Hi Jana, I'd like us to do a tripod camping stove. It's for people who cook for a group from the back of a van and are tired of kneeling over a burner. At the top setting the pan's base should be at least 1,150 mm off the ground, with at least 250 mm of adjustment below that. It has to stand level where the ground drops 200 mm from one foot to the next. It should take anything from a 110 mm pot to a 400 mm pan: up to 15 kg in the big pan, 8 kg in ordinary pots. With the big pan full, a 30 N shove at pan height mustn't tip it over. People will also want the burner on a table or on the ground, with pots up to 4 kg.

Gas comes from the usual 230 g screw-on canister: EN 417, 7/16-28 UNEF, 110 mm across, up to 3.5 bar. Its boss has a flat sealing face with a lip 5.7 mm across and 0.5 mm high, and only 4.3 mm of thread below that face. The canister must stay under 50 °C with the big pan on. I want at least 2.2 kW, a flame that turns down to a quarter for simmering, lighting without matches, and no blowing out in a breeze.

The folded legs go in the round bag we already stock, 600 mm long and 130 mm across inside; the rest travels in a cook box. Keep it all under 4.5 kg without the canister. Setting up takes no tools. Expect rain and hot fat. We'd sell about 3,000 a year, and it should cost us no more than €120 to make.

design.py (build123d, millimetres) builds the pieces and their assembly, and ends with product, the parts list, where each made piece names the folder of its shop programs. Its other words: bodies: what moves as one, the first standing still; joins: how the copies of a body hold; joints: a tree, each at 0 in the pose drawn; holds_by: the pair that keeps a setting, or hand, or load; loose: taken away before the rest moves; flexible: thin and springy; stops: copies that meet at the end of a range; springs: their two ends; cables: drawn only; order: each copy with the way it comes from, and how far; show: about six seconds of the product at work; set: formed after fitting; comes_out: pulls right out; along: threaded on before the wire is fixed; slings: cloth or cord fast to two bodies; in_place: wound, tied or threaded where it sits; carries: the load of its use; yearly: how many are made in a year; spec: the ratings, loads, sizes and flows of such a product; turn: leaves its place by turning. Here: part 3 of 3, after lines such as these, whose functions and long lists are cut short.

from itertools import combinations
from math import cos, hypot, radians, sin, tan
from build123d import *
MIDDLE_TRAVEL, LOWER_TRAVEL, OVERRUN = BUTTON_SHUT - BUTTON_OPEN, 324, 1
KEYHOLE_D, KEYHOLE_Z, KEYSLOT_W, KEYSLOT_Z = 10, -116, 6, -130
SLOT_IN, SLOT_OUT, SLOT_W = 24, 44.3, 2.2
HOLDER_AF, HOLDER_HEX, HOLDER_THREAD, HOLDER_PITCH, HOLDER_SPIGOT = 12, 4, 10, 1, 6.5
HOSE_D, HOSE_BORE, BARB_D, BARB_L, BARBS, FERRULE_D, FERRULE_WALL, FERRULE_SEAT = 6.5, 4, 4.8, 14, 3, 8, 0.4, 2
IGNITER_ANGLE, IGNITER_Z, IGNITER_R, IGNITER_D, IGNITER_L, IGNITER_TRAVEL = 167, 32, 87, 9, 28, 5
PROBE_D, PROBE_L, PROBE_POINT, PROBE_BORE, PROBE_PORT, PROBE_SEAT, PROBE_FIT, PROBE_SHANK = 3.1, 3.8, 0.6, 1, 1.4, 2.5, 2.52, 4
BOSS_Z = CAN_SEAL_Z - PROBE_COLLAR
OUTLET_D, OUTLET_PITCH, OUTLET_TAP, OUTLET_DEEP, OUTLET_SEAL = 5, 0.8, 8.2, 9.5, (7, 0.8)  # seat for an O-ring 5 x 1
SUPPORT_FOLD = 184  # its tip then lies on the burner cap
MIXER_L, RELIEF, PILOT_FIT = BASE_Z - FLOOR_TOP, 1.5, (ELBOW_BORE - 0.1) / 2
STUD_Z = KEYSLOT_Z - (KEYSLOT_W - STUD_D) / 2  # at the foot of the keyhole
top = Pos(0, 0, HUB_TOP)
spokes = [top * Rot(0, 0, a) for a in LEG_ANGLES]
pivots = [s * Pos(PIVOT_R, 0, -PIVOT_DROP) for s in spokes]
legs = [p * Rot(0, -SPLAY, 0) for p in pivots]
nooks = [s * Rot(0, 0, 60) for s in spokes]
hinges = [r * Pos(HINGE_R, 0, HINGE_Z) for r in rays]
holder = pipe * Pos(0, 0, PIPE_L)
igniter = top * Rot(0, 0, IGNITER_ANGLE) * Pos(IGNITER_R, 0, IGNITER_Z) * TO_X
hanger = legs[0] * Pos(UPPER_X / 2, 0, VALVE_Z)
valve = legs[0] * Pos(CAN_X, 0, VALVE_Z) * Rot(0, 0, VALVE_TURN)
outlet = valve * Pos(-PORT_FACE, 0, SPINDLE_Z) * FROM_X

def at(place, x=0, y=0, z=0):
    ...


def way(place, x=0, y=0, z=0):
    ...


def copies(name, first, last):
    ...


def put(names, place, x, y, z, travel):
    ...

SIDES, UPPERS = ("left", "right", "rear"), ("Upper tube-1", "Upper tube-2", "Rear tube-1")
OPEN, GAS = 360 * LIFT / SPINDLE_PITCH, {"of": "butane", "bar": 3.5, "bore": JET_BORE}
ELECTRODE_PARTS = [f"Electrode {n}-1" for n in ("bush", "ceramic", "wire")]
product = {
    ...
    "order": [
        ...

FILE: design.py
        {"group": "stove", "steps": [
            {"put": ["Bowl-1"]}, put([*copies("Post", 1, 4), "Electrode stand-1"], top, 0, 0, 1, 60), put("Frame-1", top, 0, 0, -1, 60), put(copies("Bowl rivet", 1, 3), top, 0, 0, 1, 10),
            put("Igniter bracket-1", igniter, 0, 0, 1, 40),
            put(copies("Stove foot", 1, 3), top, 0, 0, -1, 10), put(copies("Foot washer", 1, 3), top, 0, 0, -1, 10), put(copies("Foot rivet", 1, 3), top, 0, 0, -1, 10),
            *[step for k, h in enumerate(hinges, 1) for step in (put(f"Pot support-{k}", h, 1, 0, 0, 30), put(copies("Support washer", 2 * k - 1, 2 * k), h, 0, 0, 1, 15),
                                                                 put(f"Support rivet-{k}", h, 0, 1, 0, 15))],
            put("@head", top, 0, 0, 1, 60), put("@feed", top, 0, 0, -1, 30), put(copies("Lock washer", 1, 2), top, 0, 0, -1, 10), put(copies("Burner screw", 1, 2), top, 0, 0, -1, 25),
            put(ELECTRODE_PARTS, top, 0, 0, 1, 70), put("Electrode nut-1", top, 0, 0, -1, 30),
            put("Igniter nut-1", top, 0, 0, -1, 25), put(["Igniter-1", "Igniter button-1", "Igniter boot-1"], igniter, 0, 0, 1, 50)]},
        {"put": ["Hub-1"]},
        *[{"put": [f"Friction bush-{2 * k + n}"], "path": [way(p, y=-6 * y), [0, 0, 30]]} for k, p in enumerate(pivots) for n, y in ((1, 1), (2, -1))],
        *[put(f"@{side} leg", leg, 0, 0, -1, 40) for side, leg in zip(SIDES, legs)],
        *[put(f"Pivot pin-{k}", p, 0, 1, 0, 50) for k, p in enumerate(pivots, 1)],
        *[put(f"Cheek plate-{k}", n, 1, 0, 0, 30) for k, n in enumerate(nooks, 1)],
        put("Top plate-1", top, 0, 0, 1, 10), put(copies("Top screw", 1, 3), top, 0, 0, 1, 15),
        *[put(f"{name}-{2 * k + n}", p, 0, y, 0, 15) for k, p in enumerate(pivots) for n, y in ((1, 1), (2, -1)) for name in ("Disc spring", "Pivot screw")],
        *[{"put": [f"Arm-{k}"], "turn": {"at": at(s, SLOT_IN), "axis": way(s, y=-1), "angle": 18}, "path": [way(s, 4.2), [0, 0, 20]]} for k, s in enumerate(spokes, 1)],
        put("@stove", top, 0, 0, 1, 100),

        {"group": "canister", "steps": [{"put": ["@valve"]}, put("Canister-1", valve, 0, 0, -1, 15)]},
        {"put": ["@canister"], "path": [way(hanger, z=KEYHOLE_Z - STUD_Z), way(hanger, x=20)]},

        # The hose is crimped on the loose jet holder. Its valve end is crimped with both ends screwed home and the valve held at its
        # hanging angle, before the hanger goes on, so that it has no twist; it is listed last
        {"put": ["Hose-1"], "in_place": "threaded"}, {"put": copies("Ferrule", 1, 2), "along": "Hose-1"},
    ],
    "show": [
        {"move": {"valve": OPEN}, "seconds": 1}, {"move": {"spark": IGNITER_TRAVEL}, "seconds": 0.4}, {"move": {"spark": 0}, "seconds": 0.3}, {"light": True, "seconds": 1},
        {"move": {"valve": 0}, "seconds": 1}, {"move": {f"support {k}": SUPPORT_FOLD for k in (1, 2, 3, 4)}, "seconds": 1},
        {"move": {f"{side} loosen": 360 for side in SIDES}, "seconds": 0.6}, {"move": {f"{side} level": LOWER_TRAVEL for side in SIDES}, "seconds": 1.2},
    ],
    "carries": [{"on": copies("Arm", 1, 3), "newtons": 200}, {"on": copies("Pot support", 1, 4), "newtons": 100}],
    "spec": {
        "size": [None, None, 985], "mates": [["Valve body-1", "7/16-28 UNEF"]], "hot": {"Burner cap-1": 600, "Burner base-1": 350},
        "flows": [
            {**GAS, "in": at(valve, z=BOSS_Z - PROBE_L - 0.8), "out": at(outlet, z=1 - OUTLET_DEEP), "open": {"valve": OPEN}, "shut": {"valve": 0}},
            {**GAS, "in": at(holder, z=HOLDER_HEX + BARB_L), "out": at(holder, z=RELIEF - HOLDER_SPIGOT)}],
    },
}
